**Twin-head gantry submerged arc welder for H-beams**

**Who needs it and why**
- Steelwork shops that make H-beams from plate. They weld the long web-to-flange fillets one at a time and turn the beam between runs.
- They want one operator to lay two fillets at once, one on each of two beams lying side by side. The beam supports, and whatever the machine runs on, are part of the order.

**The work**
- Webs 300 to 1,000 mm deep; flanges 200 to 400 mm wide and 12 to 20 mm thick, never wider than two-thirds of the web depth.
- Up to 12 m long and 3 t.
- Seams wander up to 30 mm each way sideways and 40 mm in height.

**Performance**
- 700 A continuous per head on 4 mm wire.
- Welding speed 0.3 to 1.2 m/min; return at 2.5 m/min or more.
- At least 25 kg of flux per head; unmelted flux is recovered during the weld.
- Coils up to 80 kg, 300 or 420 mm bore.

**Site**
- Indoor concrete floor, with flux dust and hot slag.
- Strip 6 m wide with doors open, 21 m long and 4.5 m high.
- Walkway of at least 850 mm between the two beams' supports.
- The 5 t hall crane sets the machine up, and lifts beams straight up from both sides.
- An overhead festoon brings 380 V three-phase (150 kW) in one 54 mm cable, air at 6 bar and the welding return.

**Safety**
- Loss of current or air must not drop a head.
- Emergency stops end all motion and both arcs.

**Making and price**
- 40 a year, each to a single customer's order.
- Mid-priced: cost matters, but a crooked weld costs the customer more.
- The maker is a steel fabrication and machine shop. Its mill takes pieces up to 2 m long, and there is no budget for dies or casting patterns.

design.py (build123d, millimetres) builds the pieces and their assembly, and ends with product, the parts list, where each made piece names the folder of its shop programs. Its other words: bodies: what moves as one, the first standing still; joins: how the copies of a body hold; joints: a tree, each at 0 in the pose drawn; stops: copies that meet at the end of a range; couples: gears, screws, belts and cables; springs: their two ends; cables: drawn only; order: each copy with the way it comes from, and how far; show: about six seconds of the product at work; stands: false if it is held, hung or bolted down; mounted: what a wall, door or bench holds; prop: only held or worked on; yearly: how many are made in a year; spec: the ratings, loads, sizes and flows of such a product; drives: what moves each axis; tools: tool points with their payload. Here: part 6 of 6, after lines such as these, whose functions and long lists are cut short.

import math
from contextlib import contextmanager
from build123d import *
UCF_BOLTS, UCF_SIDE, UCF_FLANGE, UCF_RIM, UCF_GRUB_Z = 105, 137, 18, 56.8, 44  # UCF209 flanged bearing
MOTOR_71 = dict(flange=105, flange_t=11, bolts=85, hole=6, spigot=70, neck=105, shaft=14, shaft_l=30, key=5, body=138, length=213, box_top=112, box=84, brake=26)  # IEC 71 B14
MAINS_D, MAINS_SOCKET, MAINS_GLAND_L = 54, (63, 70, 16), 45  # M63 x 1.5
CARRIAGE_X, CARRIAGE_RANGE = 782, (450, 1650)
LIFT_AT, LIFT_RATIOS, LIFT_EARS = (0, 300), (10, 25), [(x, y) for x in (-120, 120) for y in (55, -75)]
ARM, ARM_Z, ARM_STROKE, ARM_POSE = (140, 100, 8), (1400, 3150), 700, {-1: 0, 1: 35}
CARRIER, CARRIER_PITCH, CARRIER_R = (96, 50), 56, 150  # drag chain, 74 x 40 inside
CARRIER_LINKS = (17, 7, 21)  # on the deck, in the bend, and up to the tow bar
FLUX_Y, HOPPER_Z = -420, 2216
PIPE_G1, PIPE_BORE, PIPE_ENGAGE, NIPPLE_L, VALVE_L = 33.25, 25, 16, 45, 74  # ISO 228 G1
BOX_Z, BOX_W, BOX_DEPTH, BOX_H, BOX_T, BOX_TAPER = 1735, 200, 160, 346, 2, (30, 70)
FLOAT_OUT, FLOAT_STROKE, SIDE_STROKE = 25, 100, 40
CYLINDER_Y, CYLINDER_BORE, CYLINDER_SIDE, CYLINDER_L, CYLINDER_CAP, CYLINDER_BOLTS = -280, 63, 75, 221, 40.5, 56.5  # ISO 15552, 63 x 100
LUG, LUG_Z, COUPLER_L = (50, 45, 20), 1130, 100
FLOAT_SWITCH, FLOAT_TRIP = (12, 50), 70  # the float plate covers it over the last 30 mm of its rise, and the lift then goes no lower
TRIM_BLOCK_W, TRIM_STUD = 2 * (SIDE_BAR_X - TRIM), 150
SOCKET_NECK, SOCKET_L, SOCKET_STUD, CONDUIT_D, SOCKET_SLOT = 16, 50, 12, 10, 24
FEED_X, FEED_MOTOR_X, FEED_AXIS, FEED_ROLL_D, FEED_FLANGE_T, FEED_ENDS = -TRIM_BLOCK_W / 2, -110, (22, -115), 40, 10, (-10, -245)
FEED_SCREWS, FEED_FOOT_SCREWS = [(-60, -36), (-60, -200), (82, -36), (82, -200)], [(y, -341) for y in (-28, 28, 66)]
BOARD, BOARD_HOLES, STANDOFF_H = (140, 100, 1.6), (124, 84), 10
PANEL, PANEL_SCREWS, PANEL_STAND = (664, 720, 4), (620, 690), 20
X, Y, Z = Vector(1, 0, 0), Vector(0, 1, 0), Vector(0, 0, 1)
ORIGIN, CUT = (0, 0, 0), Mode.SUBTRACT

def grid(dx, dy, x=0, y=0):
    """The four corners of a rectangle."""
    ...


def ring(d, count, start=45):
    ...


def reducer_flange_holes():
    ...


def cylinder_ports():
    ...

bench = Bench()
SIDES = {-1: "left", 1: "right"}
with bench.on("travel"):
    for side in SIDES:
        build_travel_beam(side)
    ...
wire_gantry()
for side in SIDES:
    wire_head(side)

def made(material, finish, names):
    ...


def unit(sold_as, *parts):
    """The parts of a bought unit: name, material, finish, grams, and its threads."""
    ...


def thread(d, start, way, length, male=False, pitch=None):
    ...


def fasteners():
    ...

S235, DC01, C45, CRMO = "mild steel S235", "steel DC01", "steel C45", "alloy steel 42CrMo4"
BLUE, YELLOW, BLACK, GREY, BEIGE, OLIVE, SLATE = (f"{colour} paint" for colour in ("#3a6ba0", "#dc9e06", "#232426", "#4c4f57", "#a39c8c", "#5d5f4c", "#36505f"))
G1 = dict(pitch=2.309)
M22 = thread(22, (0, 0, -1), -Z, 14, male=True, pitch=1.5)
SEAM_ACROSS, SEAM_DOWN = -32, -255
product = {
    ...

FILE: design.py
    "pieces": {
        **made(S235, GREY, "Sole plate, End foot, End post, Travel flag, Vee base, Vee long arm, Vee short arm, Vee long post, Vee short post, Vee tie, Vee foot, Return pad"),
        **made(S235, BLUE, "Sill, Sill cap, Cheek, Switch cheek, Guide wheel plate, Cabinet foot, Leg pad, Leg plate, Front leg, Rear leg, Leg tie, Knee brace, Brace plate"),
        **made(S235, BLUE, "Front beam, Rear beam, Beam cap, Side beam, Mast beam, Joist, Deck plate, Deck pad, Cross stop, Mast, Mast plate, Mast cap"),
        **made(S235, BLUE, "Stile, Rung, Lower strut, Upper strut, Ladder handle, Strut plate, Hanger, Hanger plate, Upper hanger bar, Lower hanger bar"),
        **made(S235, BLUE, "Left arm, Right arm, Arm block, Tow bar, Carrier pad, Beacon bracket, Reel foot, Reel post, Reel spindle"),
        **made(S235, BLACK, "Carriage plate, Stop post, Cylinder shelf, Float plate, Rod block, Float lug"),
        **made("aluminium 6061-T6", BLACK, "Side block"),
        **made(C45, "blackened steel", "Wheel, V roller, Guide wheel, Pinion, Float column"),
        **made(C45, "steel", "Idler axle, Drive axle, Beam guide, Arm guide, Beam rack, Arm rack, Seam pin"),
        **made(C45, YELLOW, "Seam wheel"),
        **made(CRMO, "blackened steel", "Roller stud"),
        **made(DC01, YELLOW, "Hopper cone, Hopper barrel, Flux box wrap, Flux box back, Flux box side, Flux box lid"),
        **made(S235, YELLOW, "Hopper inlet, Hopper ring, Hopper lid, Exhaust tube, Hopper saddle, Hopper plate, Eye, Flux box stay, Flux box foot"),
        **made(S235, YELLOW, "Bracket back, Bracket arm, Bracket gusset, Pivot boss, Clamp post, Frame top, Frame end, Frame runner, Frame side bar, Feeder lug, Nozzle arm"),
        **made("structural steel S355", YELLOW, "Pivot pin"),
        **made(S235, YELLOW, "Reel flange, Reel hub, Reel pin, Reel hoop, Wire eye"),
        **made(S235, "zinc steel", "Brake washer, Suction nozzle, Nozzle grid"),
        **made(S235, "steel", "Seam spacer"),
        **made("spring steel", "spring steel", "Side spring, Reel spring"),
        **made("copper", "copper", "Torch, Contact tip, Sleeve inlet"),
        **made("phenolic laminate", "#2e2018 plastic", "Trim block, Feeder insulator, Flux sleeve"),
        **made("rubber NBR", "black rubber", "Hopper gasket"),
        **made("acrylic", "clear", "Window pane"),
        **made(DC01, "#8f8e92 paint", "Window frame, Box tray, Box end, Gland end, Welder panel"),
        **made(DC01, "#e6e4e6 paint", "Button panel, Sign"),
        **made(DC01, BEIGE, "Cabinet wrap, Cabinet floor, Cabinet roof, Cabinet door"),
        **made("galvanised steel DX51D", "zinc steel", "Cabinet panel"),
        **made("FR4", "green plastic", "Feed board"),
        **fasteners(),
        "Dowel": {"bought": "ISO2338 12x30"},
        "Seam bearing inner": {"bought": "BEARING 6001"},
        "Seam bearing outer": {"bought": "BEARING 6001"},
        "H beam": {"bought": "tack-welded H-beam 450 x 200, the work", "material": "mild steel", "finish": "#75625a paint", "prop": True},
        "Wire coil": {"bought": "coil of copper-coated welding wire, 4 mm, 80 kg", "material": "mild steel", "finish": "copper", "grams": 80000},
        **unit("light rail 24 kg/m x 6000", ("Rail", "steel", "dark steel", 146800)),
        **unit("fishplate for 24 kg/m rail", ("Fishplate", "steel", "dark steel", 2600)),
        **unit("rail clip for 24 kg/m rail", ("Rail clip", "cast steel", "dark steel", 390)),
        **unit("rubber buffer 75 x 50 with M12 stud", ("Buffer", "rubber", "black rubber", 330, thread(12, ORIGIN, -Z, 12, male=True))),
        **unit("large washer ISO 7094 M12", ("Large washer", "steel", "zinc steel", 43)),
        **unit("heavy washer DIN 7349 17 x 40 x 6", ("Leg washer", "steel", "zinc steel", 48)),
        **unit("pack of shim rings DIN 988 12 x 17", ("Shim", "steel", "steel", 2)),
        **unit("peelable shim 60 x 30 x 3", ("Guide shim", "stainless steel", "stainless steel", 41)),
        **unit("parallel key DIN6885 A 14 x 9 x 56", ("Wheel key", C45, "bright steel", 52)),
        **unit("parallel key DIN6885 A 12 x 8 x 80", ("Drive key", C45, "bright steel", 58)),
        **unit("bore circlip DIN 472 47 x 1.75", ("Bore circlip", "spring steel", "blackened steel", 6.5)),
        **unit("shaft circlip DIN 471 20 x 1.2", ("Stud circlip", "spring steel", "blackened steel", 1.3)),
        **unit("shaft circlip DIN 471 12 x 1", ("Pin circlip", "spring steel", "blackened steel", 0.5)),
        **unit("double-row ball bearing 3204-2RS, 20 x 47 x 20.6", ("Roller bearing inner", "bearing steel", "bright steel", 50), ("Roller bearing outer", "bearing steel", "bright steel", 110)),
        **unit("flanged bearing unit UCF209, sealed, shaft 45", ("Axle bearing housing", "cast iron", "green paint", 1890), ("Axle bearing insert", "bearing steel", "bright steel", 310, thread(8, (UCF_RIM / 2, 0, UCF_GRUB_Z), -X, 6))),
        **unit("V-groove track roller 60 x 19, sealed, on an eccentric bush for M12", ("V bearing inner", "bearing steel", "bright steel", 80), ("V bearing outer", "bearing steel", "bright steel", 230)),
        **unit("linear ball bush LM30UU, 30 x 45 x 64, with wiper seals", ("Ball bush", "bearing steel", "ground steel", 250)),
        **unit("hardened ground shaft 30 h6 x 290", ("Side rod", "hardened shaft steel", "chrome", 1610)),
        **unit("hardened ground shaft 16 h6 x 130", ("Trim bar", "hardened shaft steel", "chrome", 205)),
        **unit("hardened ground shaft 16 h6 x 174", ("Feeder bar", "hardened shaft steel", "chrome", 275)),
        **unit("flanged plain bush 20 x 23 x 16.5, bronze", ("Pivot bush", "phosphor bronze", "bronze", 18)),
        **unit("flanged plain bush 30 x 34 x 26, plastic", ("Reel bush", "PA6", "dark grey plastic", 9)),
        **unit(
            "IEC induction motor 80 B5, 0.75 kW, 1400 rpm, 400 V 1.9 A",
            ("Travel motor housing", "aluminium", SLATE, 2700), ("Travel motor stator", "electrical steel", "copper", 4300), ("Travel motor rotor", "steel", "steel", 2200), ("Travel motor cowl", "mild steel", SLATE, 285),
        ),
        **unit(
            "IEC brake motor 71 B14, 0.37 kW, 1370 rpm, 400 V 1.1 A, spring brake 4 N m",
            ("Lift motor housing", "aluminium", SLATE, 1800, *[thread(6, p, -Z, 11) for p in ring(MOTOR_71["bolts"], 4)]), ("Lift motor stator", "electrical steel", "copper", 2700),
            ("Lift motor rotor", "steel", "steel", 1400), ("Lift motor cowl", "mild steel", SLATE, 180), ("Lift motor brake", "steel", "zinc steel", 900),
        ),
        **unit(
            "shaft-mounted helical worm reducer 365:1, 500 N m, hollow shaft 40, with torque arm, IEC 80 B5 input",
            ("Travel reducer case", "cast iron", SLATE, 22000, *[thread(10, p, -Y, 12) for p in reducer_flange_holes()]), ("Travel reducer output", "phosphor bronze", "bronze", 4000), ("Travel reducer input", "steel", "steel", 2000),
        ),
        **unit("self-locking worm reducer 40:1, 65 centres, 120 N m", ("Cross reducer case", "cast iron", OLIVE, 9000), ("Cross worm wheel", "phosphor bronze", "bronze", 2300), ("Cross worm", "steel", "steel", 640)),
        **unit(
            "self-locking double worm reducer 250:1, 230 N m, IEC 71 B14 input",
            *[(f"{hand} lift case", "aluminium", BLACK, 5600, *[thread(8, p, -Z, 12) for p in LIFT_EARS]) for hand in ("Left", "Right")],
            ("Lift worm wheel", "phosphor bronze", "bronze", 2200), ("Lift middle shaft", "steel", "bronze", 1050), ("Lift input worm", "steel", "steel", 400),
        ),
        **unit("spoked handwheel 160 with grip, bore 16, keyway 5", ("Handwheel", "cast iron", "chrome", 1300, thread(6, (18, 0, 9), -X, 7.7))),
        **unit("inductive limit switch 24 V, normally closed, 15 mm range", ("Limit switch", "PBT", "#a9a9a4 plastic", 140)),
        **unit("inductive limit switch 24 V, normally closed, shielded 18 mm nose, 5 mm range", ("Lift switch", "PBT", "#a9a9a4 plastic", 130)),
        **unit("inductive switch M12 x 1 x 50, 24 V 200 mA, normally closed, shielded, 4 mm range", ("Float switch", "brass", "nickel", 25, thread(FLOAT_SWITCH[0], ORIGIN, Z, FLOAT_SWITCH[1], male=True, pitch=1))),
        **unit("thin nut M12 x 1", ("Switch nut", "brass", "nickel", 4, thread(FLOAT_SWITCH[0], ORIGIN, Z, 4, pitch=1))),
        **unit(
            "double-acting air cylinder ISO 15552, bore 63, stroke 100, 6 bar",
            ("Cylinder body", "aluminium", "anodised aluminium", 1500, *[thread(8, p, -Z, 18) for p in grid(CYLINDER_BOLTS, CYLINDER_BOLTS)], *[thread(16.66, (0, CYLINDER_SIDE / 2, z), -Y, 10, pitch=1.337) for z in cylinder_ports()]),
            ("Cylinder rod", "steel", "chrome", 700, thread(16, (0, 0, 37 + FLOAT_STROKE), Z, 32, male=True, pitch=1.5)),
        ),
        **unit("thin nut ISO 8675 M16 x 1.5", ("Rod nut", "steel", "zinc steel", 18, thread(16, ORIGIN, Z, 8, pitch=1.5))),
        **unit("floating rod coupler M16 x 1.5 to M12", ("Rod coupler", "steel", "zinc steel", 450, thread(16, (0, 0, COUPLER_L), -Z, 28, pitch=1.5), thread(12, ORIGIN, -Z, 18, male=True))),
        **unit("one-way throttle elbow G3/8, meter-out, for 8 mm tube", ("Air elbow", "brass", "black plastic", 45, thread(16.66, ORIGIN, -Z, 8, male=True, pitch=1.337))),
        **unit("solenoid valve 5/3, closed centre, two coils 24 V 3 W, with regulator, inlet non-return valve, plug and push-in fittings", ("Air valve", "aluminium", "anodised aluminium", 400), ("Air valve plug", "PA6", "black plastic", 20)),
        **unit(
            "submerged arc feeder with straightener, geared DC motor 24 V 120 W",
            ("Feeder head", "aluminium", "#2c2d30 paint", 1600, thread(12, Z * FEED_ENDS[0], -Z, SOCKET_STUD), *[thread(6, (FEED_X, *p), X, FEED_FLANGE_T) for p in FEED_SCREWS]), ("Feeder gear case", "aluminium", BLACK, 1700),
            ("Feeder motor", "steel", "#1d2338 paint", 3200), ("Feed roll", "steel", "bright steel", 350), ("Pressure roll", "steel", "bright steel", 170),
        ),
        **unit("copper cable lug 240 mm2, M16, 45 degrees", ("Welding lug", "copper", "copper", 190)),
        **unit("star knob 50 with steel stud M10 x 150", ("Star knob", "steel", "black plastic", 130, thread(10, ORIGIN, -Z, TRIM_STUD, male=True))),
        **unit("conical spring washer for M16, 31.5 x 1.75", ("Spring washer", "spring steel", "blackened steel", 7.8)),
        **unit("insulated conduit socket M12 with hardened guide bush, for 4 mm wire", ("Conduit socket", "PA6", "black plastic", 35, thread(12, ORIGIN, -Z, SOCKET_STUD, male=True))),
        **unit(f"drag chain 74 x 40, radius {CARRIER_R}, {sum(CARRIER_LINKS)} links of {CARRIER_PITCH}, with its fixed end bracket", ("Drag chain", "PA6", "#1c1c1e plastic", 3100)),
        **unit("swivelling end bracket for a drag chain 74 x 40", ("Chain bracket", "PA6", "#1c1c1e plastic", 70)),
        **unit("steel weld nipple G1 x 45", ("Nipple", "mild steel", "zinc steel", 130, thread(PIPE_G1, ORIGIN, Z, 18, male=True, **G1))),
        **unit(
            "ball valve G1, female, wing handle",
            ("Flux valve body", "brass", "nickel", 420, *[thread(PIPE_G1, Z * k * VALVE_L / 2, -k * Z, PIPE_ENGAGE, **G1) for k in (-1, 1)]), ("Flux valve ball", "brass", "nickel", 120),
        ),
        **unit("reducing nipple G1 to 2 inch", ("Flux spout", "stainless steel", "stainless steel", 240, thread(PIPE_G1, ORIGIN, Z, PIPE_ENGAGE, male=True, **G1))),
        **unit("hose tail G1 for 22 mm hose", ("Hose tail", "brass", "nickel", 150, thread(PIPE_G1, ORIGIN, Z, PIPE_ENGAGE, male=True, **G1))),
        **unit("hose cuff 40 with worm-drive hose clip", ("Hose cuff", "stainless steel", "stainless steel", 110)),
        **unit("hose cuff 22 with worm-drive hose clip", ("Flux cuff", "stainless steel", "stainless steel", 45)),
        **unit("bonded seal M6, 6.7 x 11 x 1, nitrile", ("Bonded seal", "zinc steel", "zinc steel", 0.35)),
        **unit("sieve drawer 200 x 120 x 30, woven wire, 3 mm mesh", ("Flux screen", "stainless steel", "stainless steel", 380)),
        **unit(
            "thyristor welding rectifier ZX5-1000, 380 V three-phase, 1000 A at 44 V, with thermal cut-out",
            ("Rectifier case", "mild steel", "#8d8d92 paint", 85000), ("Rectifier panel", "mild steel", "#6a7074 paint", 2500), ("Rectifier meter", "ABS", "black plastic", 150), ("Rectifier dial", "ABS", "white plastic", 10),
            *[(f"Rectifier {colour} lamp", "PC", f"{shade} plastic", 20) for colour, shade in (("green", "green"), ("amber", "orange"), ("red", "red"))],
            ("Rectifier knob", "ABS", "white plastic", 60), ("Rectifier toggle", "brass", "black plastic", 15), ("Rectifier terminals", "bakelite", "black plastic", 1500), ("Rectifier transformer", "electrical steel", "copper", 230000),
            ("Rectifier choke", "electrical steel", "copper", 58000), ("Rectifier stack", "aluminium", "aluminium", 16000), ("Rectifier fan", "mild steel", "black paint", 5500),
        ),
        **unit("flux recovery vacuum unit, 380 V 3 kW", ("Vacuum case", "mild steel", "#b3a488 paint", 30000), ("Vacuum blower", "aluminium", "grey paint", 36000), ("Vacuum filter", "polyester", "white plastic", 4000)),
        **unit("warning beacon 24 V 5 W, red", ("Beacon base", "ABS", "#c9c7c0 plastic", 260, thread(12, ORIGIN, -Z, 22, male=True)), ("Beacon lens", "PC", "#c8203c plastic", 120)),
        **{name: part for colour in ("Green", "Red", "Yellow", "White") for name, part in unit(f"lit push button 22 mm, 24 V, {colour.lower()}", (f"{colour} button", "PA6", f"{colour.lower()} plastic", 32, M22)).items()},
        **unit("latching emergency stop switch 24 V, 22 mm, 40 mm mushroom, 2 NC", ("Stop button", "PA6", "red plastic", 56, M22)),
        **unit("potentiometer 10k linear with knob, 22 mm", *[(f"{kind} knob", "PA6", "white plastic", 45, M22) for kind in ("Current", "Speed")]),
        **unit("rotary door handle with fork coupling, 22 mm, lockable", ("Breaker handle", "PA6", "black plastic", 70, M22)),
        **unit("cabinet hinge 60, with its stop at 120 degrees", ("Hinge frame leaf", "mild steel", "zinc steel", 70), ("Hinge door leaf", "mild steel", "zinc steel", 55)),
        **unit("quarter-turn cabinet lock M22 x 1.5", ("Door lock", "zinc", "chrome", 45, M22), ("Door lock tongue", "steel", "zinc steel", 45)),
        **unit("cable gland M22 x 1.5", ("Gland", "PA6", "black plastic", 14, thread(22, ORIGIN, -Z, 12, male=True, pitch=1.5))),
        **unit("panel nut M22 x 1.5", ("Panel nut", "PA6", "grey plastic", 3, thread(22, ORIGIN, Z, 5, pitch=1.5))),
        **unit("snap-in speed display 24 V", ("Speed display", "ABS", "black plastic", 90)),
        **unit("snap-in panel meter", ("Panel meter", "ABS", "white plastic", 70)),
        **unit("hexagon standoff M3 x 10, male and female", ("Standoff", "brass", "brass", 2, thread(3, ORIGIN, -Z, 6, male=True), thread(3, Z * STANDOFF_H, -Z, 7))),
        **unit("hexagon standoff M6 x 20", ("Panel spacer", "steel", "zinc steel", 18, thread(6, ORIGIN, Z, PANEL_STAND))),
        **unit("ribbed plug for 20 x 2 tube", ("Rung plug", "LDPE", "black plastic", 2)),
        **unit("rubber grommet 20 x 12, 8 mm wall", ("Arm grommet", "rubber", "black rubber", 3.5)),
        **unit("rubber grommet 25 x 18, 20 mm wall", ("Carriage grommet", "rubber", "black rubber", 7.5)),
        **unit("ribbed open insert for 80 x 80 x 4 tube", ("Mast bush", "LDPE", "black plastic", 10)),
        **unit("ribbed open insert for 140 x 100 x 8 tube", ("Arm bush", "LDPE", "black plastic", 14)),
        **unit("ribbed cable outlet frame 100 x 130", ("Deck bush", "LDPE", "black plastic", 15)),
        **unit("earthing stud M6 x 16", ("Earth stud", "brass", "brass", 6, thread(6, ORIGIN, -Z, 16, male=True))),
        **unit("serrated lock washer DIN 6798 A 6.4", ("Serrated washer", "spring steel", "zinc steel", 0.4)),
        **unit("ring terminal M6 for the earth wire", ("Earth lug", "copper", "tin", 3)),
        **unit("earthing stud M10 x 25", ("Bond stud", "brass", "brass", 27, thread(10, ORIGIN, -Z, 25, male=True))),
        **unit("serrated lock washer DIN 6798 A 10.5", ("Bond washer", "spring steel", "zinc steel", 1.3)),
        **unit("ring terminal M10 for the 70 mm2 earth wire", ("Bond lug", "copper", "tin", 45)),
        **unit("multi-cable entry frame with strain relief", ("Cable entry", "PA6", "black plastic", 950)),
        **unit("weld-on conduit coupling M63 x 1.5", ("Gland socket", "mild steel", "zinc steel", 115, thread(MAINS_SOCKET[0], ORIGIN, Z, MAINS_SOCKET[2], pitch=1.5))),
        **unit("cable gland M63 x 1.5 with strain relief, for 44 to 55 mm", ("Mains gland", "brass", "nickel", 750, thread(MAINS_SOCKET[0], ORIGIN, -Z, 15, male=True, pitch=1.5))),
        **unit("twin cable clamp 2 x 25 and 2 x 8", ("Cable cleat", "PP", "black plastic", 65)),
        **unit("terminal module, 50 ways, 24 V", ("Button terminals", "PA6", "green plastic", 140)),
        **unit("moulded-case breaker 3-pole 400 V 250 A, with door shaft", ("Main breaker", "bakelite", "grey plastic", 2400), ("Breaker shaft", "steel", "zinc steel", 120)),
        **unit("distribution block 3-pole 400 A, 120 mm2 in, 35 and 16 mm2 out", ("Distribution block", "PA6", "grey plastic", 900)),
        **unit("earth bar with terminals for 70 mm2", ("Earth bar", "brass", "#8fb020 plastic", 700)),
        **unit("programmable controller 24 V, 36 inputs, 24 relay outputs", ("Logic controller", "ABS", "grey plastic", 650)),
        **unit("safety relay 24 V, two channels, with monitored reset", ("Safety relay", "PA6", "yellow plastic", 300)),
        **unit("enclosed power supply 230 V to 24 V 120 W", ("Control supply", "aluminium", "aluminium", 500)),
        **unit("circuit breaker 3-pole 400 V 125 A", ("Rectifier breaker", "bakelite", "grey plastic", 650)),
        **unit("miniature circuit breaker 3-pole 400 V D16", ("Branch breaker", "bakelite", "grey plastic", 350)),
        **unit("contactor 3-pole 400 V 350 A with auxiliary contacts, coil 24 V", ("Main contactor", "bakelite", "grey plastic", 5500)),
        **unit("control transformer 380 V to 230 V, 1 kVA, fused", ("Control transformer", "electrical steel", "dark steel", 9000)),
        **unit("frequency converter 400 V 0.75 kW 2.5 A with brake chopper", ("Frequency converter", "ABS", "black plastic", 1300)),
        **unit("reversing contactor 400 V 9 A with overload relay", ("Reversing contactor", "bakelite", "grey plastic", 750)),
        **unit("contactor 400 V 12 A with overload relay", ("Vacuum contactor", "bakelite", "grey plastic", 450)),
        **unit("enclosed power supply 230 V to 24 V 480 W", ("Power supply", "aluminium", "aluminium", 1500)),
        **unit("three-tier terminal strip, 150 ways, with earth terminals", ("Terminal strip", "PA6", "grey plastic", 900)),
    },
    "bodies": bench.bodies,
    "joins": bench.joins,
    "joints": bench.joints,
    "couples": bench.couples,
    "stops": bench.stops,
    "springs": bench.springs,
    "drives": bench.drives,
    "tools": bench.tools,
    # Supply rails, and what hangs on them:
    # 380 V three-phase and earth, 242 A: festoon > gland > 54 mm cable (3 x 120 + 70 mm2, 90 C; 268 A alone in the mast) > 250 A breaker > main contactor > distribution block, a 120 mm2 core to each pole.
    #   Block > 35 mm2 cores > two 125 A breakers > rectifiers, 110 A each, 30 mm cables (3 x 35 + 16 mm2).
    #   Block > 16 mm2 cores, under 3 m > three 16 A breakers. The first > two frequency converters, 2.5 A > travel motors, 1.9 A, 12 mm cables (4 x 2.5 mm2).
    #   The second > two reversing contactors, 9 A > lift motors, 1.1 A, with their spring brakes across the windings, 12 mm cables.
    #   The third > two vacuum contactors, 12 A > blowers, 6.5 A, 12 mm cables.
    #   Earth bar > the fourth core of each of these cables; > 70 mm2 bonds to the cabinet and to each deck plate; these > 6 mm2 to the door and the carriages.
    # 230 V, 4 A: main breaker > a fourth 16 A breaker > fused control transformer > control supply, and through the main contactor's auxiliary contact > two power supplies.
    # 24 V, 5 A: control supply > safety relay and logic controller.
    #   Two stop buttons, on the button box (8 mm cable) and the cabinet's door (6 mm lead) > safety relay > coil of the main contactor, and the common of the controller's outputs.
    #   A stop so cuts travel, lifts, blowers, feeders, air valves and both arcs; nothing starts again until it is released and the reset button is pressed.
    #   Button box, two 12 mm cables > controller, which latches the buttons > contactor coils, converter inputs, air valves (0.13 A a coil) and beacon (0.2 A), 6 mm leads.
    #   Four lift limit switches > coils of the reversing contactors; each float switch, 5 mm lead, lies in series with its lift's "down" coil; two travel limit switches > converter inputs.
    #   The controller starts the travel when a feed board reports its arc, and takes that board's permit away when a limit switch or a converter stops the travel.
    # 24 V, 20 A a head: power supply > 12 mm cable, with the permit and arc signals > feed board, 15 A fuse > H-bridge, limited to 13 A > feeder motor, 6.5 A, 10 mm cable.
    #   Board > rectifier's remote socket, 10 mm cable: weld contact, current setting, shunt and arc voltage. The wire is fed by the arc voltage, and is braked before the current stops.
    # 44 V, 1000 A a head: rectifier plus > drag chain > inside the arm > torch lug; rectifier minus > behind the mast > the hall's festoon > lug on the rack that bears the work.
    #   The 25 mm cables (240 mm2) bear the 700 A of a 4 mm wire without pause, and 1000 A half the time.
    # Air, 6 bar: festoon > 8 mm tube > non-return valve > 5/3 valve > throttles, set to 100 mm/s > the float's cylinder. Without current or air the valve shuts both ports and the head stays;
    #   one coil lifts it, and with the other 0.5 bar from the regulator and the head's weight press the wheels into the seam with 770 N.
    "cables": bench.cables,
    "order": bench.steps,
    "spec": {
        "grams": 5800000,  # an estimate: 3550 kg of gantry with one coil and no flux, 1050 of track and 1200 of racks
        "volts": 380,
        "watts": 150000,
        "flows": [
            {"of": "flux", "in": [s * CARRIAGE_X, FLUX_Y, ARM_POSE[s] + z - 10], "out": [s * CARRIAGE_X, FLUX_Y, ARM_POSE[s] + z - 110], "open": {f"{side} {valve}": 90}, "shut": {f"{side} {valve}": 0}, "bore": 15}
            for s, side in SIDES.items()
            for valve, z in (("hopper gate", HOPPER_Z), ("flux valve", BOX_Z))
        ],
    },
    "stands": False,
    "mounted": [f"{piece}-{k + 1}" for piece in ("Sole plate", "End foot", "Vee base", "Vee foot") for k in range(len(bench.places[piece]))],
    "show": [
        {"move": {"right carriage": SEAM_ACROSS, "left carriage": 120, "left lift": 200}, "seconds": 0.8},
        {"move": {"right lift": SEAM_DOWN, "left lift": -120, "left carriage": 0}, "seconds": 1},
        {"move": {"right lift": SEAM_DOWN - FLOAT_STROKE / 2, "right float": FLOAT_STROKE / 2, "left float": FLOAT_STROKE / 2, "right flux valve": 90}, "seconds": 0.5},
        {"move": {"travel": -3400, "right wire feed": 2880, "right pressure roll": -2880, "right reel": 215}, "seconds": 3, "steady": True},
        {"move": {"right lift": 150, "left lift": 150, "right flux valve": 0}, "seconds": 1},
    ],
}
